An operator runs its own robot cells and pays for their repairs. It needs a six-axis industrial robot arm on its own floor stand, for handling at benches 750 to 900 mm high. At open days the same arm letters large sheets with a brush (10 mm handle, about 10 N at the tip).

The hall is dusty and sometimes splashed. The arm must know its position after a power cut, and routine upkeep must not lose it. If control of one of the three main axes fails, the arm must stop before it strikes itself, and whatever is spoiled must be replaceable on site. Every motor must come out with the stand still fixed to the floor. Grease is renewed on site.

This is a middle-priced product, bought for a long working life. The maker is a machine builder with machining, fabrication, painting and assembly shops. Its suppliers offer castings, forgings, mouldings, gears, sheet work, drives and cables.

| Target | Value |
|---|---|
| Load | 20 kg, centre of mass up to 100 mm ahead of the tool face and 100 mm off its axis |
| Reach, base axis to wrist centre | 1,740 mm |
| Turn about the base | at least 300° |
| Speed, three main axes | at least 180°/s |
| Speed, three wrist axes | at least 360°/s |
| Repeatability | ±0.1 mm |
| Mass with stand | at most 450 kg |
| Stand's area on the concrete floor | at most 500 × 500 mm |
| Tool face | ISO 9409-1-50-4-M6 |
| Supply, from a separate cabinet | 400 V, three-phase |
| Protection | IP54 |
| Volume | 300 a year |

---

**What 20 kg means at each joint**

The load weighs 196 N. With the arm stretched out, its centre lies 1.85 m from the shoulder, so it asks 363 N m there and 226 N m at the elbow, 1.15 m away. At the wrist the worst lever is √(240² + 100²) = 260 mm, or 51 N m. About the tool axis it is 100 mm, or 20 N m. The arm's own weight comes on top, so every kilogram beyond the shoulder counts.

**Where the reach comes from**

The shoulder stands 130 mm ahead of the base axis. The upper arm is 700 mm long, and the forearm is 910 mm with a 30 mm offset: 130 + 700 + 910 = 1,740 mm.

A parallel linkage could keep the elbow's motor and reducer at the shoulder. That would save 17.6 kg × 9.81 × 0.7 m = 121 N m, but it adds rods and bearings to maintain and limits the elbow's travel. The shoulder drive can bear the 121 N m, so the drive sits in the elbow.

Without a stand the shoulder would be 575 mm up, below the bench. A welded pedestal of 415 mm lifts it to 990 mm. It is a 260 mm square tube with 10 mm walls and eight gussets, on a 450 mm foot with eight M12 anchors. The shoulder's peak torque of 3,062 N m alone, over the 404 mm between anchor rows, pulls 7.6 kN on a row of three. A blow on the shoulder's stop, 120 kN at 0.138 m, pulls 41 kN. Side forces add to that, so the anchors need a check for each floor.

**Base and shoulder**

A motor in line with the base axis would be simplest, but it would block the way for 17 leads. The 14 N m motor therefore stands 90 mm behind the axis and drives a hollow cycloidal reducer through a 2:1 spur stage. It gives 14 × 118 × 0.78 = 1,289 N m. The stretched arm's inertia is estimated at 170 kg m², so the peak of 3,675 N m brings it to 206°/s in about 0.2 s.

At the shoulder the same motor lies on the axis, with a 121:1 reducer. The reducer's rating of 1,225 N m is the limit. The links beyond the shoulder are estimated at 90 kg with their centre 0.75 m out, or 660 N m. With the load that makes about 1,025 N m. The leads pass this joint in an open loop outside.

**Iron behind the elbow, aluminium ahead of it**

Base, turret and upper arm are ductile iron; the castings from the elbow on are aluminium A356. At its waist the upper arm is roughly a box of 155 × 94 mm with 8 mm walls. Peak torque puts 3,062 N m / 151 cm³ = 20 MPa into it, so stiffness decides, and iron is more than twice as stiff as aluminium.

At 300 a year, sand-casting patterns pay and die-casting tools don't. Castings get 1.5° of draft and 3 mm of machining stock. Round housings are turned and flat covers are laser cut. The upper arm is machined on a gantry router, whose recesses are 0.15 mm loose, so reamed holes with two diamond pins in each hub set its length.

**The elbow, and eleven leads that must not twist**

A 4.77 N m motor, a 49:19 spur stage and a hollow 51:1 reducer give 489 N m. Load and own weight take about 390 N m.

The elbow turns through 246°. Leads allowed 360° of twist a metre would need 123 / 360 = 0.34 m of straight run on the axis, and there isn't room. So they bend instead: under the arm's cover they lie as a loose spiral, 684 mm long, that winds and unwinds like a clock spring. Its inner end is clipped to a tube that turns with the elbow.

**A forearm that hangs in its own bearing**

The roll drive is a 50:1 strain wave unit behind a 40:28 spur stage, and gives 70 N m. Its own bearing is good for 580 N m of tilt, but the elbow's peak torque is estimated to put 934 N m there. A crossed roller bearing of 100 × 150 × 20 mm carries the forearm instead. It sees 2 × 934 / 0.124 m = 15 kN plus the side load, against a static rating of 50.9 kN.

Two stiff bearings on one shaft would fight. A 0.5 mm spring steel plate joins them: stiff in torque, soft in tilt. The forearm tube's weakest ring, 112.1 mm outside and 102 mm inside, sees 934 N m / 43.5 cm³ = 21 MPa.

**The wrist**

Driving bend and tool rotation from the elbow would need nested shafts and bevel gears, which would fill the bore that the leads use. Instead one 1.27 N m motor lies in the fork and turns an 80:1 unit through a toothed belt. A 0.64 N m motor sits in the wrist body with a 50:1 unit. They give 63 N m and 24 N m. The needs are about 55 N m, including 4 N m for the wrist itself, and 20 N m. Roll needs the same 55 N m of its 70 when the wrist is bent square.

**Stops meant to be spoiled first**

The base axis meets a cast steel block whose blade bends. Shoulder and elbow meet nylon buffers that crush. All are screwed on from outside and hold the drives' peak torque without a set: about 22 MPa in nylon that flows at 70, and 210 in steel that yields at 300. But 50 kN on the elbow's buffer, 0.157 m out, is 6.4 times the drive's peak and puts 96 kN on the forearm's bearing, so the elbow's buffers need a longer, softer stroke at both ends. The one on the turret's side must begin earlier, since the forearm now comes to rest at 74.6° and would meet the turret at 77°. The base's block must give way more softly too: 80 kN at 0.18 m slows the stretched arm's 170 kg m² at 85 rad/s², and the load alone, 1.98 m from the base axis and 0.94 m beyond the bearing, then puts 51 kN on it. The shoulder's stop is worse: its 120 kN slows 136 kg m² at 122 rad/s², which puts 68 kN there, so its buffers too need a longer stroke that begins earlier.

**Bought parts, leads and upkeep**

Motors, reducers, bearings, seals, belt and connectors are bought. Each motor has a brake and an absolute encoder. Two backup cells, each with its own diode, keep the count, so one can be changed while the other holds it. Lip seals keep grease out of motors 1 to 4 and 6, and each axis has a grease inlet and outlet. On axis 5 the cap over the unit is only 4 mm thick, so there they are two M4 holes, shut by set screws.

**Building it**

The pedestal is welded and anchored. Base, first reducer and turret are joined on the bench and bolted on with eight M16. Shoulder drive, upper arm, elbow, roll drive and wrist follow. The forearm's hub is trued to 0.01 mm on the turning reducer before its bearing housing goes on. Then the harness is pulled in, and covers and stop block close the job.

**Check against the brief**

- Load: the wrist's drives hold it at rest. At shoulder (1,025 of 1,225 N m) and elbow (390 of 489 N m) it rests on estimated masses, so it is to be tested by weighing.
- Reach: met, 1,740 mm.
- Turn about the base: met, 340°.
- Speed: met, 206, 206 and 238°/s, then 480, 412 and 705°/s. The motors' top speeds allow each, most closely at the tool: 5,875 of 6,000 rpm.
- Repeatability and IP54: to be tested.
- Mass: met, about 391 kg.
- Floor area: met, 450 × 450 mm.
- Bench height, brush and supply: met. With the tool face down on a bench, the wrist centre is 890 to 1,040 mm up, within 100 mm of the shoulder's level. The brush's handle has a 10.1 mm hole, and 10 N at 0.28 m asks 2.8 of the tool axis's 24 N m. The motors are made for 400 V.
- Tool face: met. Threads, recess and pin hole follow the standard. The seal runs on 80 mm, which is too wide for it, so ahead of the seal the flange is turned to 63 mm.
- Position kept: met after a power cut, by the two cells, but missed at a belt change. After a new belt or motor, that axis must be set to zero again with a pin gauge. Paint marks on both pulleys and the fork, not in the model yet, keep the new belt on the old tooth, with the wrist pinned at zero by the gauge so that its pulley can't slip a whole turn. The load must come off first, since the wrist's brake acts through the belt. The miss stays open until axis 5 has an absolute encoder on the wrist's side of the belt.
- Crash: missed in some poses. The stops keep each link off its neighbour, which is still to be tested: the shoulder is estimated to stop at 160.6°, and the arm would touch the turret at 162°. But with the shoulder far forward, the forearm can swing back into the stand before any stop acts, and only the control prevents that. A safety-rated monitor of both joints must cut power and brake in time; its stopping angle has to be worked out. The model below still lacks the softer stops of all three axes, whose strokes and forces have to be worked out. They and the monitor must be settled before its release.
- Motors out in place: met, but motors 2 and 3 hold the brakes of shoulder and elbow, so the arm must be slung before either comes out. Motor 4 is slow, since it leaves through the elbow's dome after motor 3.
- Grease on site: met for the gearing, since every axis has an inlet and an outlet, but missed for the forearm's crossed roller bearing. Axis 4's ports open behind the reducer, so the bearing housing needs two of its own. Axis 5 is greased through a needle nozzle with the wrist cover off, and the old grease must be wiped away before it reaches the belt. The cover then goes back on fresh sealant, since the old bed is broken and would let in dust and splashes.
- Working life: not shown. The lives of reducers and bearings, and the bearing housing's fatigue, have to be worked out for a duty cycle.
- Volume: met, since sand casting, turning and laser cutting suit 300 a year.
- Cost: not costed, so a middle price is open until parts and work are priced.

Other weak spots:

- The elbow's spiral bends to 51 mm, 7.3 diameters of its thickest lead, and passes within 1.5 mm of metal. So its leads are ordered as continuous-flex cable for bends of 7 diameters, which must bear the twist at the other joints too.
- At the base, only about 0.26 m of lead lies along the axis. ±170° over that would be 650° a metre against the 360° allowed, so the leads must turn freely through their bends and share the twist over 0.47 m. Whether clip and glands leave that much has to be worked out, and then needs an endurance test.
- Axes 4 to 6 have no hard stops and rely on the control. A runaway can tear leads, so the safety-rated monitor must watch axes 4 and 5 too.
- The bearing housing's 5 mm wall is estimated to see up to 191 MPa under its screws. It carries the forearm, and 6061-T6 yields at 240 MPa, so it is turned from 7075-T6, which yields at about 400 MPa in bar of this size. Both the alloy and the twelve M4 screws must still be checked against the hardest blow from any stop, once the stops are softened.

design.py (build123d, millimetres) builds the pieces and their assembly, and ends with product, the parts list, where each made piece names the folder of its shop programs. Its other words: bodies: what moves as one, the first standing still; joins: how the copies of a body hold; joints: a tree, each at 0 in the pose drawn; couples: gears, screws, belts and cables; cables: drawn only; order: each copy with the way it comes from, and how far; show: about six seconds of the product at work; stands: false if it is held, hung or bolted down; mounted: what a wall, door or bench holds; yearly: how many are made in a year; spec: the ratings, loads, sizes and flows of such a product; drives: what moves each axis; tools: tool points with their payload; tolerances: datums, sizes and fits that matter, by piece. Part 1 of 6:

FILE: design.py
"""Six-axis industrial arm, 20 kg at 1740 mm, on a welded pedestal, with a writing brush on its flange."""

import math
from bisect import bisect
from functools import cache
from itertools import accumulate
from typing import NamedTuple

from build123d import *


# Links are built in their own frames: X forward along the link, Y up, Z along the level axes toward the upper arm's side.
# Turned pieces and bought units have their axis along Z.

# ---------------------------------------------------------------- axes
PEDESTAL_H = 415
TURRET_LEVEL = 225  # underside of the turret above the mounting face
SHOULDER = (130, 350)  # axis 2 in the turret's frame
UPPER_ARM_L = 700
ELBOW_OFFSET = 30
FOREARM_L = 910
WRIST_L = 140
POSE = {"axis 1": -3, "axis 2": 13, "axis 3": 9.5, "axis 4": 0, "axis 5": 69, "axis 6": 0}
RANGE = {"axis 1": (-170, 170), "axis 2": (-100, 155), "axis 3": (-176, 70), "axis 4": (-200, 200), "axis 5": (-135, 135), "axis 6": (-360, 360)}
SPEED = {"axis 1": 206, "axis 2": 206, "axis 3": 238, "axis 4": 480, "axis 5": 412, "axis 6": 705}
# Degrees between a software limit and the first touch of the hard stop; axes 4 to 6 have none.
# The stops bear the drives' peak torque without a set. A blow at full speed, reach and load bends or upsets them, and they are then changed:
#   axis 1, 1100 J: the block's blade bends by 35 degrees under 80 kN, and the turret stands 6 degrees on;
#   axis 2, 880 J: two buffers give 10 mm under 120 kN, and the arm stands at 160.6, where it would meet the disc at 162;
#   axis 3, 300 J: one buffer gives 7 mm under 50 kN, and the forearm stands at 74.6, where the fork would meet the turret at 77.
OVERRUN = {"axis 1": 1, "axis 2": 1.5, "axis 3": 2}
STOPS = {axis: (RANGE[axis][0] - more, RANGE[axis][1] + more) for axis, more in OVERRUN.items()}
PAYLOAD = 20
ZERO_MARK = (6, 6)  # diameter and depth of the reamed holes, one on each side of a joint, that a two-pin gauge enters at the axis's zero only

# ---------------------------------------------------------------- shop sizes
STOCK = 3  # machining stock on castings
DRAFT = 1.5
EDGE = 0.5  # lead-in chamfer, and the bevel round the pedestal's plates
BREAK = 0.4  # machined edges that a hand meets are broken so much
JIG_POINT = 0.3  # height of a 118 degree drill point, in diameters
FIT = 0.02  # play of a pilot in its H7 bore
MILLED_FIT = 0.15  # a milled bore of over 200, or a routed one, is so much larger than its pilot
PRESS = 0.02  # a pressed pin's hole is reamed so much under, and the pin is set in retaining compound
SLIP = 0.03  # a hole that slides onto a round pin beside another close fit is reamed so much over
PITCH = {3: 0.5, 4: 0.7, 5: 0.8, 6: 1, 8: 1.25, 10: 1.5, 12: 1.75, 16: 2, 20: 2.5}
TAP_DRILL = {3: 2.5, 4: 3.3, 5: 4.2, 6: 5, 8: 6.8, 10: 8.5, 12: 10.2, 16: 14, 20: 17.5}
CLEARANCE = {3: 3.4, 4: 4.5, 5: 5.5, 6: 6.6, 8: 9, 10: 11, 12: 13.5, 16: 18}
CAP_HEAD = {3: (5.5, 2.5), 4: (7, 3), 5: (8.5, 4), 6: (10, 5), 8: (13, 6), 10: (16, 8), 12: (18, 10), 16: (24, 14)}  # ISO 4762: head, key
LOW_HEAD = {8: (5, 5)}  # DIN 7984: head's height, key
LOW = (Align.CENTER, Align.CENTER, Align.MIN)
FROM_ABOVE, FROM_BELOW = 1, -1
ALONG_X, ALONG_Y = Rot(0, 90, 0), Rot(-90, 0, 0)  # turn a piece's Z onto a link's X or Y


def polar(r, angle, centre=(0, 0)):
    return (centre[0] + r * math.cos(math.radians(angle)), centre[1] + r * math.sin(math.radians(angle)))


def ring(pcd, count, start=0, centre=(0, 0)):
    return tuple(polar(pcd / 2, start + k * 360 / count, centre) for k in range(count))


def grid(x, y, centre=(0, 0)):
    return tuple((centre[0] + i * x / 2, centre[1] + j * y / 2) for i, j in ((1, 1), (-1, 1), (-1, -1), (1, -1)))


class Holes(NamedTuple):
    """Like holes that enter the level z of a frame, from above or below."""

    points: tuple
    z: float
    way: int
    d: float
    depth: float
    pitch: float = 0  # tapped
    through: bool = False
    sink: tuple = (0, 0, 0)  # counterbore or spot face: diameter, depth below z, height cleared above z
    reamed: bool = False
    pointed: bool = False  # ends in the drill's cone
    frame: Location = Location()

    @property
    def places(self):
        return [self.frame * Pos(x, y, self.z) * Rot(90 - 90 * self.way, 0, 0) for x, y in self.points]

    @property
    def core(self):
        return TAP_DRILL[self.d] if PITCH.get(self.d) == self.pitch else self.d - self.pitch

    @property
    def drilled(self):
        return self.depth + (0 if self.through else 3 * self.pitch + self.reamed)


class Screws(NamedTuple):
    """A set of like socket screws, and the holes that they need."""

    m: int
    length: float
    points: tuple
    low: bool = False  # with a low head

    def tapped(self, z, way, depth, **more):
        return Holes(self.points, z, way, self.m, depth, PITCH[self.m], **more)

    def clear(self, z, way, depth, **more):
        return Holes(self.points, z, way, CLEARANCE[self.m], depth, through=True, **more)

    def about(self, centre):
        return self._replace(points=tuple((x + centre[0], y + centre[1]) for x, y in self.points))

    def seated(self, frame, z, way):
        return [frame * place for place in self.clear(z, way, 0).places]


class Servo(NamedTuple):
    """AC servo motor with power-off brake and absolute encoder; the flange's face is z = 0, the shaft points up."""

    label: str
    side: float
    corner: float
    flange: float
    body: float
    length: float
    cap: float
    pilot: float
    shaft: float
    shaft_l: float
    shoulder: float
    key: tuple  # width, height above the shaft
    screws: Screws
    end_screw: Screws
    torque: float
    grams: float


class Cycloid(NamedTuple):
    """Cycloidal reducer with its own angular contact pair and lip seal; the flange seats on z = 0, the output looks up."""

    label: str
    od: float
    flange: float
    body: float
    depth: float
    top: float
    carrier: float
    out: float
    shaft: float
    bore: float
    shaft_ends: tuple
    ratio: int
    case_screws: Screws
    out_screws: Screws
    torque: float
    grams: float


class Wave(NamedTuple):
    """Strain wave unit with a crossed roller bearing; the flange seats on z = 0, the output looks up."""

    label: str
    od: float
    flange: float
    body: float
    depth: float
    output: float
    out: float
    shaft: float
    bore: float
    hub: float
    hub_end: float
    ratio: int
    case_screws: Screws
    out_screws: Screws
    in_screws: Screws
    torque: tuple  # rated, peak
    grams: float


class Stage(NamedTuple):
    """Spur stage from a motor to the hollow input of a reducer."""

    module: float
    pinion: int
    wheel: int
    face: float
    pinion_face: float
    pinion_l: float
    pinion_hub: float
    spigot: float
    bore: float
    screws: Screws
    sink: tuple

    @property
    def centres(self):
        return self.module * (self.pinion + self.wheel) / 2


class Clip(NamedTuple):
    """Rubber-lined P-clip; its foot lies on z = 0 with the screw at the origin, and the cables run along X."""

    d: float
    width: float
    height: float
    offset: float
    tail: float
    screw: Screws
    grams: float
    seat: Location

    def tapped(self, depth, **more):
        return self.screw.tapped(0, FROM_ABOVE, depth, frame=self.seat, **more)


class Terminal(NamedTuple):
    """Crimped ring terminal; its palm lies on z = 0 with the hole at the origin, and its barrel points along X."""

    hole: float
    width: float
    t: float
    barrel: float
    start: float
    end: float


class Diamond(NamedTuple):
    """Diamond locating pin. The half that stands out bears on two lands, so it locates one way and forgives the distance to the next pin."""

    d: float
    length: float
    head: float
    land: float
    grams: float


class Connector(NamedTuple):
    """Rectangular heavy-duty connector: its place on the plate, cut-out, screw pattern, and the lengths of base and hood."""

    at: tuple
    cutout: tuple
    holes: tuple
    base: float
    hood: float


# ---------------------------------------------------------------- drives
AXIS = ((0, 0),)
MOTOR_L = Servo("AC servo motor 2.9 kW 400 V, 14 N m at 12 A, 4500 rpm, 24 V brake, absolute encoder, thermal protector, flange 176", 176, 222, 16, 135, 205, 84, 114.3, 35, 79, 10, (10, 3), Screws(12, 35, ring(200, 4, 45)), Screws(10, 30, AXIS), 14, 15000)
MOTOR_M = Servo("AC servo motor 1.5 kW 400 V, 4.77 N m, 6000 rpm, 24 V brake, absolute encoder, thermal protector, flange 100", 100, 132, 10, 130, 165, 72, 80, 19, 35, 12, (6, 2.5), Screws(8, 20, ring(115, 4, 45)), Screws(6, 16, AXIS), 4.77, 5600)
MOTOR_S = Servo("AC servo motor 400 W 400 V, 1.27 N m, 6000 rpm, 24 V brake, absolute encoder, thermal protector, flange 60", 60, 79, 6, 98, 114, 50, 50, 14, 30, 8, (5, 2), Screws(5, 12, ring(70, 4, 45)), Screws(4, 12, AXIS), 1.27, 1500)
MOTOR_XS = MOTOR_S._replace(label="AC servo motor 200 W 400 V, 0.64 N m, 6000 rpm, 24 V brake, absolute encoder, thermal protector, flange 60", body=81, length=97, shaft=11, shoulder=3, key=(4, 1.5), torque=0.64, grams=1100)
MOTOR_PILOT_L = 3
TERMINAL_BOX = (44, 112, 55)  # on the large motors' end shields
SOCKET_BLOCK = (6, 22, 24)  # on the small motors' sides
SOCKET_FROM_END = 30
SOCKET_DEPTH, SOCKET_WALL, SOCKET_KEY = 6, 2, 3  # a socket is so much smaller a side than its plug's body; one corner is cut off as its key
MOTOR_PLUG = {MOTOR_L: (42, 26, 10), MOTOR_M: (22, 20, 20), MOTOR_S: (22, 20, 20), MOTOR_XS: (22, 20, 48)}  # length, width, height
LATCH = (3, 6, 0.3)  # bead of a plug's latch: diameter, length, catch
# The large motors stand in the open: their plugs have a screwed hood on a gasket, with a gland that seals and grips each lead.
MOTOR_HOOD, MOTOR_HOOD_SCREWS = (48, 40, 3), Screws(3, 16, grid(41, 33))  # length, width, corner
MOTOR_HOOD_GLANDS = ((-8.5, 24, 24), (13.5, 14, 19))  # M20 for the power lead, M12 for the encoder's: place, spanner, height
MOTOR_SIDE_SCREWS = ((72, -50), (38, 45))  # beside the large motors' rating plates: behind the flange's face, across
SEAM, LID_T = 0.8, 5  # joints of the large motors' end shields and terminal box lids

REDUCER_1 = Cycloid("cycloidal reducer, hollow, 59 to 1, 1470 N m, bore 68", 324, 21, 270, 30, 81, 240, 89, 92, 68, (-12, 118), 59, Screws(10, 40, ring(296, 24, 7.5)), Screws(12, 70, tuple(polar(100, a) for a in range(-120, 121, 30))), 1470, 42000)
REDUCER_2 = Cycloid("cycloidal reducer, two-stage, 121 to 1, 1225 N m, with input gear", 246, 22, 190, 20, 64, 164, 74, 50, 35, (-80, 54), 121, Screws(10, 40, ring(222, 16)), Screws(12, 40, ring(126, 12, 15)), 1225, 16000)
REDUCER_3 = Cycloid("cycloidal reducer, hollow, 51 to 1, 490 N m, bore 48", 222, 18, 182, 10, 40, 156, 48, 68, 48, (-20, 36), 51, Screws(8, 35, ring(204, 12)), Screws(10, 35, ring(120, 8, 22.5)), 490, 12000)
# Reducer 4 gives torque only: the forearm hangs in a bearing of its own.
REDUCER_4 = Wave("flanged hollow-shaft strain wave reducer, 147 across, 50 to 1, 76 N m, bore 36, tilting moment 580 N m", 147, 11, 115, 32.5, 97, 25, 44, 36, 54, -39.5, 50, Screws(5, 25, ring(132, 12)), Screws(5, 16, ring(72, 12)), Screws(4, 16, ring(45, 6)), (76, 216), 4360)
# Reducer 5 is open on its input side: its hub and the screws in it are those of the maker's own input shaft.
REDUCER_5 = Wave("flanged strain wave reducer, 107 across, 80 to 1, 63 N m", 107, 10, 86, 17, 64, 24, 28, 12, 34, -27, 80, Screws(5, 40, ring(96, 8, 22.5)), Screws(8, 16, ring(42, 8, 22.5), low=True), Screws(3, 8, ring(26, 6)), (63, 137), 1500)
REDUCER_6 = Wave("flanged hollow-shaft strain wave reducer, 95 across, 50 to 1, 25 N m, bore 21", 95, 8, 74, 25.5, 62, 19, 26, 21, 34, -31.5, 50, Screws(3, 16, ring(84, 12)), Screws(4, 12, ring(46, 8, 22.5)), Screws(3, 8, ring(27.5, 6, 30)), (25, 56), 1330)
STAGE_1 = Stage(2, 30, 60, 20, 24, 73, 52, REDUCER_1.bore, 63, Screws(5, 25, ring(80, 6)), (10, 5.5, 0))
STAGE_3 = Stage(2, 19, 49, 16, 18, 25, 32, REDUCER_3.bore, 43, Screws(4, 20, ring(58, 6)), (8, 4.5, 0))
STAGE_4 = Stage(1.5, 28, 40, 12, 15, 23, 30, REDUCER_4.bore, 32, REDUCER_4.in_screws, (0, 0, 0))
BACKLASH, GEAR_SPIGOT_L = 0.1, 4
CARRIER_WEB = 50  # metal under the heads of the turret's screws
INPUT_GEAR_STEM, INPUT_GEAR_SCREW = 26, Screws(10, 80, AXIS)
END_WASHER = {10: (44, 4), 6: (24, 2), 4: (18, 1.5)}
SLEEVE_1 = {"d": 60, "bore": 52, "length": 183, "flange": 98, "t": 6, "screws": Screws(5, 16, ring(84, 4, 45))}
SLEEVE_3 = {"d": 40, "bore": 34, "length": 101, "flange": 72, "t": 5, "screws": Screws(4, 12, ring(58, 4, 45))}
SLEEVE_4 = {"d": 30, "bore": 24, "length": 110, "flange": 37, "t": 3}
SLEEVE_LEAD = (4, 1.5)  # cone that leads a sleeve into its seal: length, drop
SLEEVE_RING = (55, 3, 177)  # O-ring on sleeve 1: bore, cord, place
SEAL_3, SEAL_4, SEAL_4_INNER, SEAL_6 = (40, 52, 7), (120, 140, 12), (30, 42, 7), (80, 100, 10)  # DIN 3760
SEAL_LIP = 0.72  # of a seal's width, from its air side
MOTOR_SEAL = {MOTOR_L: (40, 52, 7), MOTOR_M: (24, 35, 7), MOTOR_S: (19, 30, 7), MOTOR_XS: (16, 28, 7)}  # lip seals in the pilots of motors 1 to 4 and 6, whose shafts stand in grease
MOTOR_RING = {MOTOR_L: (120, 2.5), MOTOR_M: (85, 2.5)}  # O-rings in the motors' flanges
CASE_RING = {REDUCER_1: (272, 3), REDUCER_2: (194, 3), REDUCER_3: (184, 2.5)}  # O-rings under the reducers' flanges
CARRIER_RING, FLANGE_RING_1, FLANGE_RING_3 = (140, 3), (66, 2.5), (45, 2)  # O-rings under the turret and under the sleeves' flanges
END_CAP = (35, 7)  # rubber-coated cap that shuts the bore of carrier 2
GREASE_PLUG = (12, 1.5, 10)  # DIN 906 M12 x 1.5
DRAIN_D, DRAIN_RING = 6, (8, 2)  # old grease leaves each cycloidal reducer through its carrier, from the side away from the inlet
DRAINS = {REDUCER_1: (100, 255), REDUCER_2: (70, 180), REDUCER_3: (68, 0)}  # radius, angle
BUFFER, BUFFER_FLOOR, BUFFER_SINK = (22, 26, 24), 4, 9.5  # of axes 2 and 3; nylon, which flows at 70 MPa
BUFFER_SCREW, BUFFER_WASHER = Screws(4, 14, AXIS), (4.3, 9, 0.8)
CLIP_FOOT_T = 2

# ---------------------------------------------------------------- pedestal
FOOT, FOOT_T, FOOT_R = 450, 20, 15
ANCHOR_SPAN, ANCHOR_M, ANCHOR_L = 404, 12, 42
ANCHORS = grid(ANCHOR_SPAN, ANCHOR_SPAN) + ring(ANCHOR_SPAN, 4)
COLUMN, COLUMN_WALL, COLUMN_R = 260, 10, 15
TOP, TOP_T, TOP_BLANK_T, TOP_R, TOP_HOLE = 342, 24.5, 25, 28, 160
COLUMN_L = PEDESTAL_H - FOOT_T - TOP_T
GUSSET_T, GUSSET_FOOT, GUSSET_H, GUSSET_NOSE, GUSSET_TOE, GUSSET_RELIEF, GUSSET_SPAN = 12, 85, 170, 23, 26, 12, 170

# ---------------------------------------------------------------- base (X to the rear, Z up from the mounting face)
BASE_H, BASE_FOOT_T, BASE_D, BASE_WALL, BASE_RIM_H = 136, 20, 324, 13, 28
BASE_BOLT_SPAN = (300, 244)
BASE_BOLTS, BASE_BOLT_SEAT = Screws(16, 40, grid(*BASE_BOLT_SPAN) + grid(*BASE_BOLT_SPAN[::-1])), 18
MARK_1 = (240, 126)  # angle and level of the zero mark
BASE_DOWELS, BASE_DOWEL = ((156, -86), (-156, 86)), (10, 24)
BASE_DIAMOND = Diamond(*BASE_DOWEL, 9.92, 2.5, 13)  # takes up 0.16 either way
BASE_CLAMPS, CLAMP_HOLE, CLAMP_RECESS = grid(302, 302), 8.5, (26, 7)  # hold the casting while it is milled
NECK_W, NECK_END, NECK_WALL, NECK_FLOOR = 192, 205, 20, 21
BASE_REAR = Pos(NECK_END, 0, 65) * Rot(0, 90, 0) * Rot(0, 0, 90)  # rear face: X across, Y up, Z out
BOX_W, BOX_H, BOX_DEPTH, BOX_WALL, BOX_FLOOR, BOX_R, BOX_WINDOW = 220, 158, 72, 11, 8, 14, (140, 88)
BOX_ROOF = 4  # the top wall is so much thicker, which keeps the cover's screw holes blind
BOX_SCREWS = Screws(6, 20, grid(172, 90))
PLATE_T, GASKET_T, GASKET_GAP = 6, 1.5, 1.25  # the screws squeeze a gasket by a sixth
PLATE_SCREWS = Screws(5, 14, grid(BOX_W - BOX_WALL, 110) + ((0, (BOX_H - BOX_WALL - BOX_ROOF) / 2), (0, (BOX_WALL - BOX_H) / 2)))
PLUGS = POWER_PLUG, ENCODER_PLUG = Connector((45, 3), (35, 86), (32, 103), 113, 93.5), Connector((-45, 3), (35, 65), (32, 83), 93, 73)  # heavy-duty sizes 16 B and 10 B
PLUG_SCREWS = Screws(4, 10, tuple(p for plug in PLUGS for p in grid(*plug.holes, plug.at)))
PLUG_W, PLUG_BASE_H, PLUG_HOOD_H, PLUG_GLAND, PLUG_LEVER = 43, 26, 66, (30, 46, 21), (30, 14, 2)
# The earth screw is a fixed stud, driven from inside and locked by its first nut; each bonding wire has a screw of its own
EARTH_SCREW, EARTH_TERMINAL, EARTH_NUT, EARTH_WASHER = Screws(6, 25, ((0, -10),)), Terminal(6.4, 10, 1.7, 5.5, 10, 18), (6, 10, 5.2), (6.4, 12, 1.6)
BOND_SCREWS, BOND_TERMINAL = Screws(5, 8, ((16, 48), (8, 18), (0, 48), (-8, 18), (-16, 48))), Terminal(5.3, 9.5, 0.8, 4.9, 7.3, 17.8)
LINK_EARTH_SCREW, LOCK_WASHER = Screws(5, 10, AXIS), {5: (5.1, 9.2, 1.2), 6: (6.1, 11.8, 1.6)}  # DIN 127 B
EARTH_CLIP = Clip(6, 12, 5.3, 11.5, 6, Screws(5, 8, AXIS), 5, Pos(-11.5, -48, PLATE_T) * Rot(0, 0, -90))
# A clip that anchors leads closes to 0.5 to 1 mm under their packed bundle, which its liner takes up.
BASE_CLIP = Clip(26, 15, 15.8, 21.5, 7.5, Screws(6, 10, AXIS), 18.8, Pos(186, 21.5, NECK_FLOOR) * Rot(0, 0, 180))
BASE_CLIP_ACCESS = 16  # the way to the clip's screw, which the stop block shuts
BOX_TOP = Pos(0, BOX_H / 2 - 1, BOX_DEPTH / 2) * ALONG_Y  # machined top of the box
BATTERY_COVER, BATTERY_WALL, BATTERY_SINK = (140, 68, 24), 3, 4
BATTERY_COVER_SCREWS = Screws(4, 30, grid(126, 54))
BOARD, BOARD_T, SPACER = (104, 58), 1.6, (6, 3)
CELLS = ((-18, 19), (-18, 0))
CELL_PEGS = tuple((x + u, y + v) for x, y in CELLS for u, v in ((2.75, 6), (49.23, -6)))  # Keystone 2460 holders
BOARD_SCREWS, BOARD_WIRE_HOLE = Screws(3, 12, grid(94, 48)), ((-58, 0), 8)
STOP_BLOCK = ((165, 0), (204, 0), (204, 60), (250, 66), (250, 84), (204, 84), (204, 76), (165, 76))  # side outline above the base's top
STOP_BLOCK_W, STOP_FOOT, STOP_FOOT_TOE = 20, (184, 22), 16  # the head's width, the foot's width and height, and the height of its ends
STOP_BLADE = ((36, 22), (26, 26), (15, 56), (STOP_BLOCK_W, 62))  # width at each height: it tapers, so that it bends over its whole length
STOP_PAD, STOP_PAD_T = ((166, 62), (205, 62), (238, 66), (238, 83), (205, 83), (199, 76), (166, 76)), 4
STOP_PAD_SCREWS, STOP_PAD_WASHER = Screws(4, 12, ((213, 73), (228, 74))), (4.3, 12, 1)  # outside the lug's sweep
# Screws and dowels stand outside the turret's rim and are drawn upward, the dowels by their threads; the block then slides out sideways.
STOP_SCREWS, STOP_SCREW_SEAT = Screws(12, 30, ((189, 60), (189, -60))), 15
STOP_DOWELS, STOP_DOWEL, STOP_DOWEL_THREAD = ((184, 80), (184, -80)), (12, 30), Screws(6, 12, AXIS)  # ISO 8735, set dry
STOP_DOWEL_PLACE = 0.03  # position of their holes; both dowels are round, since a blow runs along the line between them

# ---------------------------------------------------------------- turret
DISC_R, DISC_LOW, DISC_TOP, DISC_CROWN, DISC_WALL, HUB_R = 188, -8, 58, 8, 10, 128
DISC_STEP = (22, 1)  # above this level the rim is so much smaller
LUG_1 = (142, 196, -38, 30)  # stop lug under the disc: from, to, bottom, width before its sides are sloped
LUG_1_BEVEL = 7  # its lower edges clear the blade as that bends
GEAR_ROOM_R, GEAR_ROOM_TOP, CABLE_FLOOR = 66, 53, 64
MOTOR_1_AT, MOTOR_1_PAD = (-STAGE_1.centres, 0), 110
PAD_END, PAD_RELIEF = -8, 2  # nearer the column the pad is cast under the motor's seat, so that the cutter's arbor keeps off the ring
PAD_RIB = (-53, 16, 6)  # on the near side of the pad: place, width, height
WEB = ((14, 50), (179, 50), (181, 120), (208, 198), (240, 300), (130, 380), (14, 330))  # outline of the hollow column
WEB_NEAR, WEB_FAR, WEB_WALL = -25, 47, 9
RING_R, RING_NEAR, RING_FAR, RECESS_R, MOTOR_2_SEAT, MOTOR_2_WALL = 124, -70, 50, 114, -40, 22
RIB = ((12, 39), ((50, -150), (110, -128), (260, -84), (425, -68)))  # its place along X; its edge as Y, Z
LUG_2 = (150, 132, -45, 116)  # stop lug on the ring: radius, width, near, far
LUG_2_HORN = (127, 148, 24)  # its end toward the arm: radii, half angle
INLET_1, PORT_1_LEVEL = 285, 40  # grease ports in the disc's far rim
GLAND_PLATE, GLAND_PLATE_T, GLAND_WINDOW = 70, 5, 57
GLAND_SCREWS = Screws(5, 14, grid(54, 54))
GLAND_RECESS = (64, 64, 4)  # cored behind each pad, so that the wall stays even: length, width, corner
GLAND_NEAR, GLAND_FAR = (123, 106, WEB_NEAR - 3), (70, 150, WEB_FAR + 3)
GLAND, GLAND_THREAD_L, GLAND_NUT_T = (40, 1.5, 29, 46, 28), 12, 5  # thread, pitch, bore, spanner, height
GLAND_INSERT = (32, 10, 26)  # slit rubber insert with a hole for each cable: diameter, from, to
TURRET_EARTH_BOSS = (16, 30)  # in the column, behind the near gland: diameter, face

# ---------------------------------------------------------------- upper arm
ARM_NEAR, ARM_MID, ARM_FAR, ARM_WALL, ARM_FLOOR = 120, 174, 229, 8, 144
ARM_ROWS = [(x, front, rear, near, far, 5, ARM_MID) for x, front, rear, near, far in (
    (-143, -143, 143, 124, 224), (60, -130, 131, 124, 224), (140, -112, 100, 125, 223), (220, -102, 68, 126, 222), (300, -99, 56, 127, 221),
    (385, -98, 63, 127, 221), (480, -94, 85, 126, 222), (560, -94, 108, 125, 223), (635, -120, 126, 124, 224), (838, -138, 138, 124, 224))]
ARM_ENDS = (143, 138)  # radii of the two barrels
ARM_HUBS = ((0, 0), (UPPER_ARM_L, 0))
ARM_PADS, ARM_OPENING, ARM_COVER, ARM_COVER_T = (139, 133), 164, 204, 5
ARM_COVER_SCREWS = Screws(5, 14, ring(186, 6))
ARM_CENTRE_HOLES, ARM_RELIEF = (60, 76), (104, 130)  # relief: diameter, floor
# Two diamond pins in each hub, with their lands along the arm, set its length and clock the carrier; the recess places it across the arm.
CARRIER_DOWELS, CARRIER_DOWEL = ring(136, 2, 90), BASE_DIAMOND  # reamed in one jig
ARM_CLAMPS = tuple(at for hub in ARM_HUBS for at in ring(90, 4, 0, hub))  # hold the casting while it is milled
MARK_PAD = ((198, -10), (66, 72), 119)  # raised pad with the zero mark's hole: centre, size, face
ARC_PAD = (145, 170, 145, 186, 93)  # stop of axis 3: radii, angles, face
ARM_LUG, BUFFER_2_LEVELS = (124, 153, 62), (76, 103)  # stop of axis 2: radii, face
MARK_3, ARM_PORT_LEVEL, ARM_PORT_RIB = 30, 135, 24  # angle of the elbow's zero mark; the grease outlets run in ribs from the hubs' floors
CONDUIT = 28  # slit hose round the cables from the turret to the arm clip
ARM_BOSS, ARM_BOSSES = (16, 162), (polar(71, -30), polar(71, 30))  # diameter and top of the bosses for the shoulder clip and the earth screw
SHOULDER_CLIP = Clip(CONDUIT, 15, 16.8, 22.5, 7.5, Screws(6, 10, AXIS), 19, Pos(*ARM_BOSSES[0], ARM_BOSS[1]) * Rot(0, 0, -10))
# The leads take up axis 3 by bending: under the arm cover they lie in a rising spiral, which winds and unwinds like a clock spring.
# The arm clip grips its outer end. The spiral clip grips its inner end, and turns with the elbow on the cable tube.
SPIRAL_R, SPIRAL_START, SPIRAL_END = 62, 135, -33
ARM_CLIP = Clip(18, 15, 11.8, 17.5, 7.5, Screws(6, 10, AXIS), 14, Pos(*polar(70, SPIRAL_START, ARM_HUBS[1]), ARM_FLOOR + 4) * Rot(0, 0, SPIRAL_START - 90))

# ---------------------------------------------------------------- elbow
ELBOW_RIM, ELBOW_RIM_R, ELBOW_WAIST, ELBOW_RISE, ELBOW_WALL = 116, 136, (140, 149), 8, 7
SPLIT_TILT, SPLIT_LEVEL = 20, -60
SPLIT = Pos(0, ELBOW_RISE, SPLIT_LEVEL) * Rot(0, 180 + SPLIT_TILT, 0)  # joint face of the dome: X to the rear, Z out
REDUCER_3_SEAT, BULKHEAD, SKIRT_R = 76, (20, 34), 116
MOTOR_3_AT = (-STAGE_3.centres, 0)
ELBOW_POCKETS = ((56, 138), (208, 277), (293, 325))  # cored behind the reducer's seat, from and to these angles
MOTOR_3_BOSS = (20, 38)  # behind the motor's two inner screws: diameter, level
ELBOW_CLIP, ELBOW_CLIP_BOSS = Clip(12, 12, 8.3, 13.5, 6, Screws(5, 8, AXIS), 7.2, Pos(46, -5, 10) * Rot(180, 0, 155)), 16
BRANCH_CLIP = Clip(13, 12, 8.8, 14, 6, Screws(5, 8, AXIS), 7.5, Pos(22, -70, BULKHEAD[0] + 2) * Rot(180, 0, 90))  # for the leads of motors 3 and 4
# The cable tube stands on the bulkhead and runs free through sleeve 3, so the leads in it neither twist nor rub.
CABLE_TUBE = {"d": 30, "bore": 24, "length": 194, "flange": 72, "t": 4, "screws": Screws(4, 10, tuple(polar(30, a) for a in (-105, -45, 45, 105)))}
CABLE_TUBE_PAD, CABLE_TUBE_FLAT, CABLE_TUBE_PLAY = 84, 16, 0.3  # cast pad round its recess, the flange's flat beside motor 3, play of its two pilots
CABLE_TUBE_BORE_END, CABLE_TUBE_SPIGOT = (177, 4.4), (10, 4)  # level and height of the drill's cone; diameter and length
CABLE_WINDOW, CABLE_WINDOW_AT, LEAD_BEND = (32, 22), (175, 2), 25  # length and width; its level and its floor behind the axis; the leads' fixed bends to it
CLIP_PLATE_T, CLIP_PLATE_ENDS, CLIP_PLATE_REACH = 6, (17, 12), 42  # radii round the tube and round the clip's screw, and their distance
CLIP_PLATE_SCREWS = Screws(4, 14, (polar(10.5, 45), polar(10.5, 135)))
CLIP_PLATE_SEAT = Pos(0, 0, BULKHEAD[0] + CABLE_TUBE["length"])
SPIRAL_CLIP = ARM_CLIP._replace(seat=CLIP_PLATE_SEAT * Pos(*polar(CLIP_PLATE_REACH, SPIRAL_END)) * Rot(0, 0, SPIRAL_END + 90) * Rot(180, 0, 0))
ELBOW_LUG = (128, 171)  # radii of the stop of axis 3, a shelf over the neck
ELBOW_PORT_LEVEL = 42  # under the ends of the reducer's screw holes
NECK_R, NECK_FACE, NECK_FLANGE, NECK_CORE = 93, 124, 20, (-20, 79, -28, 28, 10)  # cored hole: across from, to; up from, to; corner
NECK_OPENING, NECK_LAND, NECK_PLAY = (77, 9), 6.5, 1.5  # the hole is milled out: height and corner, least joint face round it, room round the roll housing's boss
NECK = Pos(0, ELBOW_OFFSET, 0) * ALONG_X  # along the forearm: X to the dome's side, Y up, Z forward
EYE = Pos(-143, 18, 55) * Rot(0, -90, 0)  # seat of the lifting eye
GREASE_BOSS = (152, 152, 52, 76)  # angle, radius, width, height
DOME = ((146, 0), (142, 35), (131, 75), (111, 108), (80, 131), (42, 143), (1.5, 146))  # radius, height
DOME_WALL, DOME_CROWN, DOME_SEAT, DOME_SCALLOP, DOME_BOSS = 5, 12, 45, 16, 26
DOME_SCREWS = Screws(6, 55, tuple(polar(132, a) for a in range(45, 316, 30)))
GROOVES, GROOVE, GROOVE_PITCH, GROOVE_AT = 4, (186, 14, 7), 21, (-26, -6)  # length, width, depth
DOME_POCKET = ((40, 28), (24, 36), 122)  # centre, size, floor

# ---------------------------------------------------------------- forearm
MOTOR_4_SEAT, ROLL_FLOOR, ROLL_PORT_LEVEL, ROLL_SHOULDER, REDUCER_4_SEAT = 98, 110, 135, 152, 168  # along the forearm from the elbow's axis
ROLL_STEP, ROLL_END, ROLL_D, ROLL_BEAD = 164, 233, 160, (162, 10, 3)  # bead at the front rim: diameter, width, length of its slope
MOTOR_4_AT = (STAGE_4.centres, 0)
GEAR_ROOM_4, ROLL_BOSS = 70, (40, 7, 12)  # the boss takes gears and motor back into the neck: radius, corner, blend
ROLL_SCREWS, ROLL_SCREW_SEAT = Screws(6, 30, tuple(polar(66, way * a) for a in (45, 75, 105, 165) for way in (1, -1))), 142
ROLL_DOWELS, ROLL_DOWEL = ring(150, 2, 120), (6, 16)
ROLL_DIAMOND = Diamond(*ROLL_DOWEL, 5.97, 1.5, 2.9)  # takes up 0.06 either way
# Crossed roller bearing of the forearm: 270 N m at rest; 934 N m at the peak torque of axis 3 make 16.5 kN, under a third of its 50.9 kN.
BEARING_4, BEARING_4_AT, BEARING_4_ROLLERS, BEARING_4_SHOULDERS = (100, 150, 20), 199, (123.8, 7.6), (112, 136)  # rollers: circle, diameter
CLAMP_GAP = 0.2  # left under the tube's spigot, so that its screws clamp the inner ring
BELL_GAP = 0.5  # left under the bearing housing, so that its screws clamp the outer ring; sealant fills it
BELL_PLAY = 0.15  # round the roll housing's nose, so that the outer ring alone centres the bearing housing
BELL_SCREWS, BELL_SINK = Screws(4, 16, ring(170, 12, 15)), (7.5, 4.5, 0)  # light and close to the wall, which bears their whole pull
BELL_DOWELS, BELL_DOWEL = ring(172, 1, 180), (4, 12)
BELL_DIAMOND = Diamond(*BELL_DOWEL, 3.97, 1, 1)  # clocks the bearing housing, and takes up 0.1 either way
THRUST_RING = (142, 3)  # bore, thickness of its foot
# The drive plate gives in tilt and end float, but is stiff in torque and across the axis. So that the two bearings don't fight,
# the hub is trued to a run-out of 0.01 on the turning reducer and screwed tight before the bearing housing goes on.
DRIVE_PLATE, DRIVE_PLATE_SCREWS, DRIVE_PLATE_ROOM = (46, 139, 0.5), Screws(3, 5, ring(132, 16)), (125, 1)
HUB_BORE, HUB_RIM_T, SEAL_CARRIER_T = 82, 4.5, 9
TUBE_START, TUBE_SCREWS, TUBE_NOSE_BORE = BEARING_4_AT + BEARING_4[2], Screws(5, 25, ring(91, 12, 15)), 80
TUBE_END, TUBE_D, TUBE_WALL, TUBE_FLOOR, COLLAR_D, COLLAR_T, TUBE_SPIGOT = 502, 124, 6, 11, 150, 14, (110, 4)
TUBE_BOSS, TUBE_PAD = (247, 20, 69), (30, 5)  # boss for the zero mark: place, diameter, height; the flat pad above it: length, step
COLLAR_SCREWS = Screws(5, 25, ring(136, 8, 22.5))
COLLAR_DOWELS, COLLAR_DOWEL = ((-68, 0),), (5, 12)
ROLL_MARK = (185, 3.5)  # level and depth of the zero mark on the bearing housing
WEAR_RING, WEAR_RING_LEAD = (BEARING_4_SHOULDERS[0], TUBE_START + 0.5, ROLL_END + 1), (2.5, 1)  # track of the forearm's seal: bore, from, to; its cone's length and drop

# ---------------------------------------------------------------- wrist fork (origin on axis 5)
FORK_R, FORK_L, FORK_SIDE, FORK_WALL, FORK_GAP, FORK_SLOT_END, BARREL_FACE = 65, 322, 95, 7, 62, -178, 48
FORK_REAR, FORK_COLLAR_L = TUBE_END - FOREARM_L, 28
TRAY_R, TRAY_FLOOR = 51, 68
COVER_H, COVER_WALL, COVER_SEAT, COVER_NOTCH, COVER_SCREW_R = 14, 4, 4, 8, 58.5
COVER_ANGLES = [(k * FORK_L / -4, a) for k in range(5) for a in (90, 270)] + [(0, a) for a in (-45, 0, 45)] + [(-FORK_L, a) for a in (135, 180, 225)]
COVER_SCREWS = Screws(4, 12, tuple(polar(COVER_SCREW_R, a, (x, 0)) for x, a in COVER_ANGLES))
BELT_PITCH, BELT_TEETH, BELT_W, BELT_PLANE, PULLEY_TEETH = 5, 150, 9, 96, 36  # HTD 5M
BELT_BACK, BELT_LAND, BELT_TOOTH = 1.168, 0.572, ((0.58, 1.942), (1.069, 1.608), (1.436, 0.969), (1.8, 0))
PULLEY_PD = PULLEY_TEETH * BELT_PITCH / math.pi
PULLEY_OD, PULLEY_GROOVE, PULLEY_W, PULLEY_RECESS = round(PULLEY_PD - 2 * BELT_LAND, 2), (3.2, 2.2), 12, 5
MOTOR_5_AT = (-(BELT_TEETH - PULLEY_TEETH) * BELT_PITCH / 2, 0)
MOTOR_5_SEAT, MOTOR_PLATE, MOTOR_WINDOW = 73, (84, 94, 8), (106, 66, -20)
MOTOR_PLATE_SCREWS, MOTOR_PLATE_SLOT = Screws(5, 16, grid(44, 79)), 6
TENSION_BLOCK, TENSION_AT, TENSION_H = (12, 32, 12), (-234, 0), 5
TENSION_BLOCK_SCREWS, TENSION_SCREW = Screws(4, 20, ((0, 10), (0, -10))), Screws(4, 30, AXIS)
FORK_CLIP = ELBOW_CLIP._replace(seat=Pos(-222, -33, -TRAY_FLOOR) * Rot(180, 0, 180))  # for the leads of motors 5 and 6
COIL_CLIP = Clip(10, 12, 7.3, 13, 6, Screws(5, 8, AXIS), 6.5, Pos(-110, 16, -TRAY_FLOOR) * Rot(180, 0, 180))
BEARING_5, BEARING_5_SEAT, BEARING_5_FLOAT = (80, 100, 10), -52, 1  # 61816-2RS C3, whose outer ring slides in the fork
BEARING_5_RING, BEARING_5_GROOVE = (BEARING_5[1], 2), (103.2, 2.7)  # O-ring that seals the sliding seat; its groove: diameter, width
# Input of axis 5: one screw clamps bearing, seal track, wave generator and pilot bearing on the shaft
INPUT_BEARING, PILOT_BEARING, SEAL_TRACK, SEAL_5 = (12, 24, 6), (12, 21, 5), (12, 15, 12), (15, 26, 7)  # 6901-2RZ on the seal's dry side, 6801, IR 12 x 15 x 12, DIN 3760
INPUT_CAP, INPUT_CAP_BOSS, INPUT_CAP_LIP = (106, 88), (36, 72), 1.5  # diameters and levels of the screws' seat and of the boss's end
CAP_PLUG, CAP_PLUGS = (4, 4), ring(72, 2, 90)  # set screws that shut the grease inlet and outlet of axis 5: thread and length; places beside the belt
CIRCLIP = (19.5, 25.2, 1.2)  # DIN 472 for a bore of 24, as it sits
GENERATOR_L, GENERATOR_ROOM = 15, (62, 14)
INPUT_KEY, INPUT_KEYWAY, INPUT_SCREW, INPUT_WASHER = (12, 4, 4), 2.5, Screws(4, 10, AXIS), (4.3, 14, 1.5)  # DIN 6885 A

# ---------------------------------------------------------------- wrist body and flange
WRIST_HUB_R, WRIST_SIDE, WRIST_FACE, WRIST_FACE_R = 52, 46, 67, 56
WRIST_RECESS, WRIST_INNER, WRIST_OPENING = 2, 36, 58
WRIST_ROOM = (68, 70, -2, 12, -40)  # height, width, its middle, corner, rear end
SOCKET_WAY = (40, 28)  # channel for the socket of motor 6: reach from the axis, width
REDUCER_5_SEAT = WRIST_SIDE - WRIST_RECESS + REDUCER_5.out
TRUNNION_SCREWS, TRUNNION_BORE, TRUNNION_COLLAR, TRUNNION_PILOT_L = Screws(4, 25, ring(68, 6, 30)), 40, (86, 4), 4
TRUNNION_L = -BEARING_5_SEAT + BEARING_5[2] - WRIST_SIDE  # from the wrist body's side to the collar that the bearing is pressed against
COIL_R, COIL_START, COIL_TOP = 30, 250, -97  # the leads of motor 6 take up axis 5 in a loose coil of one and a half turns
WRIST_CLIP = COIL_CLIP._replace(seat=Pos(*polar(26, COIL_START), -WRIST_SIDE - TRUNNION_L - TRUNNION_COLLAR[1]) * Rot(0, 0, COIL_START + 90) * Rot(180, 0, 0))
HOUSING_D, HOUSING_END, HOUSING_FLOOR, REDUCER_6_SEAT = 118, 136, 82, 109
HOUSING_SCREWS, HOUSING_SCREW_SEAT = Screws(5, 40, tuple(polar(43.5, a) for a in (75, 105, 255, 285))), 97
HOUSING_DOWELS, HOUSING_DOWEL = ring(92, 2, 90), (4, 12)
HOUSING_DIAMOND = Diamond(*HOUSING_DOWEL, 3.97, 1, 1)  # takes up 0.06 either way
DRIVE_HUB_T, DRIVE_HUB_L = 4, 22
FLANGE_START = REDUCER_6_SEAT + REDUCER_6.out
FLANGE_D, FLANGE_NOSE, FLANGE_RECESS, FLANGE_PIN = SEAL_6[0], 63, (31.5, 6), (6, 12)  # the seal's track, and ahead of it ISO 9409-1-50-4-M6
TOOL_DIAMOND = Diamond(*FLANGE_PIN, 5.97, 1.5, 2.2)  # pressed into the tool plate, it slides into the flange's 6 H7 hole
FLANGE_SKIRT, FLANGE_LEAD = 3.5, (2, 0.9)  # the skirt's cone leads the flange into its seal and ends 2.3 behind the lip: length, drop
TOOL_SCREWS, TOOL_PIN_AT = Screws(6, 14, ring(50, 4, 45)), ((0, 25),)

# ---------------------------------------------------------------- brush holder (from the flange's face)
TOOL_PLATE_D, TOOL_PLATE_T = 78, 6
POST_D, POST_END, POST_SCREW = 28, 116, Screws(8, 20, AXIS)
SLIDE_D, SLIDE_START, SLIDE_END, KNOB_AT, BRUSH_AT = 20, 68, 157, 104, 138
STEM_D, STEM_END, STEM_FLAT = 16, 124, (7, 80, 116)  # the flat under the thumb screw: height, from, to
BRUSH_HANDLE, BRUSH_FERRULE = (10, -12, 120), ((9, 120), (10, 148), (18, 160), (19, 178))
BRUSH_TUFT = ((18, 178), (28, 195), (30, 212), (22, 245), (2, 276))

# ---------------------------------------------------------------- leads, by axis and kind: diameters, and places in each bundle
POWER, ENCODER, EARTH = range(3)
LEAD_D = {(axis, kind): d for axis, sizes in {1: (10.5, 6, 3.5), 2: (10.5, 6, 2.5), 3: (7, 5, 2.5), 4: (5.5, 5), 5: (5.5, 5, 2.5), 6: (5.5, 5, 2.5)}.items() for kind, d in enumerate(sizes)}


def bundle(r, *leads):
    """Places of leads that lie on a circle with even gaps."""
    gap = (2 * math.pi * r - sum(LEAD_D[lead] for lead in leads)) / len(leads)
    ends = accumulate(LEAD_D[lead] + gap for lead in leads)
    return {lead: polar(r, math.degrees((end - LEAD_D[lead] / 2) / r)) for lead, end in zip(leads, ends)}


IN_ARM, IN_ARM_GLAND = ({(3, POWER): (0, 0), **bundle(r, (2, EARTH), *(lead for lead in LEAD_D if lead > (3, POWER)))} for r in (8.2, 10.8))
IN_MOTOR_GLAND = {(1, POWER): (4, -6.2), (2, POWER): (4, 6.2), (1, ENCODER): (-6.5, -5.5), (2, ENCODER): (-6.5, 5.5)}


# ================================================================ features that pieces share
def drill(*sets):
    """Cuts sets of holes in the part that is being built."""
    for holes in sets:
        wide, low, high = holes.sink
        deep = holes.depth + (0.5 if holes.through else holes.reamed)
        tool = Solid.make_cylinder(holes.d / 2, deep + 0.5, Plane.XY.offset(-deep))
        if holes.pitch and not holes.through:
            tool += Solid.make_cylinder(holes.core / 2, holes.drilled, Plane.XY.offset(-holes.drilled))
        if holes.pointed:
            tool += rod(holes.d, -deep, -deep - JIG_POINT * holes.d, top=0)
        if wide:
            tool += Solid.make_cylinder(wide / 2, low + high + 0.5, Plane.XY.offset(-low))
        add([place * tool for place in holes.places], mode=Mode.SUBTRACT)


def rod(d, low, high, at=(0, 0), frame=Location(), top=None):
    """A cylinder along the frame's Z, or a cone that ends in the diameter top."""
    plane = Plane(frame * Pos(*at, min(low, high)))
    if top is None:
        return Solid.make_cylinder(d / 2, abs(high - low), plane)
    return Solid.make_cone(*((d / 2, top / 2) if high > low else (top / 2, d / 2)), abs(high - low), plane)


def slant(length):
    return abs(length) * math.tan(math.radians(DRAFT))

def boss(d, start, end, at=(0, 0), frame=Location()):
    """A drafted round that is d across at start."""
    return rod(d, start, end, at, frame, d - 2 * slant(end - start))


def block(x, y, z, frame=Location()):
    """A box between pairs of coordinates."""
    return Solid.make_box(abs(x[1] - x[0]), abs(y[1] - y[0]), abs(z[1] - z[0]), Plane(frame * Pos(min(x), min(y), min(z))))


def prism(outline, start, end, taper=0, frame=Location()):
    """An outline in XY, extruded from the level start to end; with taper it is drafted on the way."""
    with BuildPart() as part:
        extrude(Pos(0, 0, start) * outline, amount=abs(end - start), dir=(0, 0, 1 if end > start else -1), taper=taper)
    return frame * part.part.solid()


def parted(outline, near, far):
    """An outline that is drafted both ways from the parting at Z = 0."""
    return [prism(outline, 0, near, DRAFT), prism(outline, 0, far, DRAFT)]


def gable(level, reach, frame):
    """What lies beyond a cast end face that is drafted both ways from the parting. The frame's Z points out of the face and its X along the pull; the face falls to level at reach."""
    ridge = level + slant(reach)
    return prism(outline_of(((0, ridge), (2 * reach, ridge - slant(2 * reach)), (2 * reach, ridge + 20), (-2 * reach, ridge + 20), (-2 * reach, ridge - slant(2 * reach)))), -2 * reach, 2 * reach, frame=frame * Rot(90, 0, 0))


def oblong(width, height, corner=0, at=(0, 0)):
    with BuildSketch() as sketch:
        with Locations(at):
            RectangleRounded(width, height, corner) if corner else Rectangle(width, height)
    return sketch.face()


def outline_of(points, corner=0):
    with BuildSketch() as sketch:
        Polygon(*points, align=None)
        if corner:
            fillet(sketch.vertices(), corner)
    return sketch.face()


def sector(inner, outer, angles, start, end, at=(0, 0), way=1, back=0):
    """A piece of a ring between two angles, from the level start to end; it is drafted in (way 1) or out (way -1) on the way, and its ends are set back."""
    with BuildPart() as part:
        for z, less in ((start, 0), (end, way * slant(end - start))):
            arcs = [[polar(r, a + side * math.degrees(math.asin((less + back) / r)), at) for a, side in ((angles[0], 1), (sum(angles) / 2, 0), (angles[1], -1))] for r in (inner + less, outer - less)]
            with BuildSketch(Plane.XY.offset(z)):
                with BuildLine():
                    for points in arcs:
                        ThreePointArc(*points)
                    for k in (0, 2):
                        Line(arcs[0][k], arcs[1][k])
                make_face()
        loft(ruled=True)
    return part.part


def buffer_seats(r, angles, back, start, levels, turn=0):
    """Seats on both ends of a sector, which are set back from its angles and drafted from the level start."""
    lean = math.copysign(DRAFT, start - levels[0])
    return [Rot(0, 0, a) * Pos(r, way * (back + slant(z - start)), z) * Rot(way * (90 + lean), 0, turn) for a, way in zip(angles, (1, -1)) for z in levels]


def radial(r, angle, z, centre=(0, 0)):
    """A frame on a round about Z, with its own Z outward."""
    return Pos(*polar(r, angle, centre), z) * Rot(0, 0, angle) * ALONG_X


def zero_mark(frame):
    return Holes(AXIS, 0, FROM_ABOVE, *ZERO_MARK, reamed=True, frame=frame)


def drain(unit, z, depth, centre=(0, 0), frame=Location()):
    """The hole that takes the grease from a carrier, with the seat of its O-ring."""
    inner, cord = DRAIN_RING
    return Holes((polar(*DRAINS[unit], centre),), z, FROM_BELOW, DRAIN_D, depth, sink=(inner + 2 * cord, 0.8 * cord, 0), frame=frame)


def stadium(r, length):
    """A slot shape from the origin back along -X."""
    with BuildSketch() as sketch:
        with Locations((-length / 2, 0)):
            SlotCenterToCenter(length, 2 * r)
    return sketch.face()


class Turned(NamedTuple):
    """A turned section from the level start: steps of (diameter, end level) outside and inside, with broken edges."""

    start: float
    outer: tuple
    inner: tuple = ()
    edge: float = EDGE
    lead: tuple = (0, 0, 0)  # a cone for a seal on the first (1) or last (-1) outside edge: which, length, drop

    def side(self, inside=False):
        """The corners (radius, level) of one side, by rising level."""
        steps, way = (self.inner, -1) if inside else (self.outer, 1)
        if not steps:
            return [(0, self.start), (0, self.outer[-1][1])]
        points, levels = [], [self.start, *(z for _, z in steps)]
        for k, (d, _) in enumerate(steps):
            for z, other, toward in ((levels[k], k - 1, 1), (levels[k + 1], k + 1, -1)):
                rise = way * (d - steps[other][0]) / 2 if 0 <= other < len(steps) else math.inf
                edge = min(self.edge, rise) if d and rise > 0 else 0
                length, drop = self.lead[1:] if not inside and rise == math.inf and toward == self.lead[0] else (edge, edge)
                points += [(d / 2 - way * drop, z), (d / 2, z + toward * length)][::toward] if edge else [(d / 2, z)]
        return [p for k, p in enumerate(points) if not k or math.dist(p, points[k - 1]) > 1e-6]


def spun(points, frame=Location()):
    """A solid of revolution about the frame's Z from corners (radius, level), or from a Turned section."""
    if isinstance(points, Turned):
        points = points.side() + points.side(inside=True)[::-1]
    with BuildPart() as part:
        with BuildSketch(Plane.XZ):
            Polygon(*points, align=None)
        revolve(axis=Axis.Z)
    return frame * part.part.solid()


def bore(d, mouth, floor, at=(0, 0), frame=Location()):
    """The room of a machined bore with its lead-in."""
    way = 1 if mouth > floor else -1
    lead = ((d / 2, mouth - way * 2 * EDGE), (d / 2 + 2 * EDGE, mouth), (d / 2 + 2 * EDGE, mouth + way * 0.5))
    return spun(((0, floor), (d / 2, floor), *lead, (0, mouth + way * 0.5)), frame * Pos(*at, 0))


def gear_outline(module, teeth):
    """Involute teeth of 20 degrees, 2.25 modules deep, with a tooth on +X."""
    pitch = module * teeth / 2
    base, root, tip = pitch * math.cos(math.radians(20)), pitch - 1.25 * module, pitch + module
    involute = lambda r: math.sqrt((r / base) ** 2 - 1) - math.acos(base / r)
    half = lambda r: math.degrees((math.pi * module / 2 - BACKLASH) / (2 * pitch) + involute(pitch) - involute(max(r, base)))
    foot = max(root, base)
    with BuildSketch() as sketch:
        with BuildLine():
            for k in range(teeth):
                at = k * 360 / teeth
                for way in (-1, 1):
                    ThreePointArc(*(polar(r, at + way * half(r)) for r in (foot, (foot + tip) / 2, tip)))
                    if foot > root:
                        Line(polar(root, at + way * half(root)), polar(foot, at + way * half(foot)))
                ThreePointArc(polar(tip, at - half(tip)), polar(tip, at), polar(tip, at + half(tip)))
                ThreePointArc(polar(root, at + half(root)), polar(root, at + 180 / teeth), polar(root, at + 360 / teeth - half(root)))
        make_face()
    return sketch.face()


def keyway(motor):
    """Width, and reach from the axis, of a hub's keyway (DIN 6885)."""
    return motor.key[0], motor.shaft / 2 + motor.key[1] + 0.3


# ---------------------------------------------------------------- lofted bodies
def section(x, y0, y1, z0, z1, n, mid, slope):
    """The outline across X at x: y0 to y1 wide at the level mid, z0 to z1 high; n says how full, slope is the draft."""
    y, half, edges = (y0 + y1) / 2, (y1 - y0) / 2, []
    for high in (z1 - mid, z0 - mid):
        lean = min(slope * abs(high), 0.6 * half)
        turns = [k * math.pi / 400 for k in range(401)]
        rise = [abs(math.sin(t)) ** (2 / n) if 0 < k < 400 else 0 for k, t in enumerate(turns)]
        fine = [Vector(x, y + (half - lean * r) * math.copysign(abs(math.cos(t)) ** (2 / n), math.cos(t)), mid + high * r) for t, r in zip(turns, rise)]
        run = [0, *accumulate((b - a).length for a, b in zip(fine, fine[1:]))]
        spots = [(bisect(run, s := run[-1] * k / 12) - 1, s) for k in range(1, 12)]
        points = [fine[0], *(fine[i] + (fine[i + 1] - fine[i]) * ((s - run[i]) / (run[i + 1] - run[i])) for i, s in spots), fine[-1]]
        ways = [Vector(0, -lean, way * high).normalized() * (run[-1] / 12) for way in (1, -1)]
        edges.append(Edge.make_spline(points, ways, parameters=list(range(13)), scale=False))
    return Wire(edges)


def barrel(row, depth):
    """Rows that close an end as a barrel about Z."""
    x, y0, y1, z0, z1, n, mid = row
    y, rows = (y0 + y1) / 2, []
    for f in (0.12, 0.2, 0.3, 0.4, 0.5, 0.6, 0.7, 0.8, 0.87, 0.93, 0.97, 0.99, 1):
        fz = 1 - (1 - f) ** 4 * 1.3
        rows.append((x + depth * (1 - math.sqrt(1 - f * f)), y + (y0 - y) * f, y + (y1 - y) * f, mid + (z0 - mid) * fz, mid + (z1 - mid) * fz, n, mid))
    return rows


def even(rows, count=40):
    """Rows at even steps, on curves that pass through the given ones and never overshoot them."""
    steps = [math.hypot(b[0] - a[0], max(abs(v - u) for u, v in zip(a[1:5], b[1:5]))) for a, b in zip(rows, rows[1:])]
    rates = [[(v - u) / h for u, v in zip(a, b)] for a, b, h in zip(rows, rows[1:], steps)]
    slopes = [rates[0], *([2 * p * q / (p + q) if p * q > 0 else 0 for p, q in zip(a, b)] for a, b in zip(rates, rates[1:])), rates[-1]]
    out = []
    for i in range(count):
        s, k = i * sum(steps) / (count - 1), 0
        while k < len(steps) - 1 and s > steps[k]:
            s, k = s - steps[k], k + 1
        t, h = s / steps[k], steps[k]
        out.append([(1 + 2 * t) * (1 - t) ** 2 * a + t * (1 - t) ** 2 * h * p + t * t * (3 - 2 * t) * b + t * t * (t - 1) * h * q for a, b, p, q in zip(rows[k], rows[k + 1], slopes[k], slopes[k + 1])])
    return out


def limb(rows, ends, wall=0):
    """A smooth solid along X through rows (x, y0, y1, z0, z1, n, mid), with a barrel at each end; with wall, the room inside it."""
    last = len(rows) - 1
    lean = lambda k, i: (rows[k + 1][i] - rows[k - 1][i]) / (rows[k + 1][0] - rows[k - 1][0]) if 0 < k < last else 0
    rows = [(r[0] + wall * ((k == 0) - (k == last)), *(r[i] + wall * math.hypot(1, lean(k, i)) * (1 if i % 2 else -1) for i in range(1, 5)), *r[5:]) for k, r in enumerate(rows)]
    rows = even(barrel(rows[0], ends[0] - wall) + rows[1:-1] + barrel(rows[-1], wall - ends[1])[::-1])
    near = [(rows[max(k - 1, 0)], rows[min(k + 1, len(rows) - 1)]) for k in range(len(rows))]
    steep = [min(math.hypot(1, max(abs(b[1] - a[1]), abs(b[2] - a[2])) / (b[0] - a[0])), 4) for a, b in near]
    return Solid.make_loft([section(*r, slant(s)) for r, s in zip(rows, steep)])


# ================================================================ castings: the outside as cast, the cored room, then the machining
OVER_NECK = tuple((x, y) for x, y in REDUCER_1.case_screws.points if x > 0 and abs(y) < NECK_W / 2 - NECK_WALL)  # screws that are tapped through the roof of the cable way
BESIDE_NECK = tuple(at for at in REDUCER_1.case_screws.points if at not in OVER_NECK)
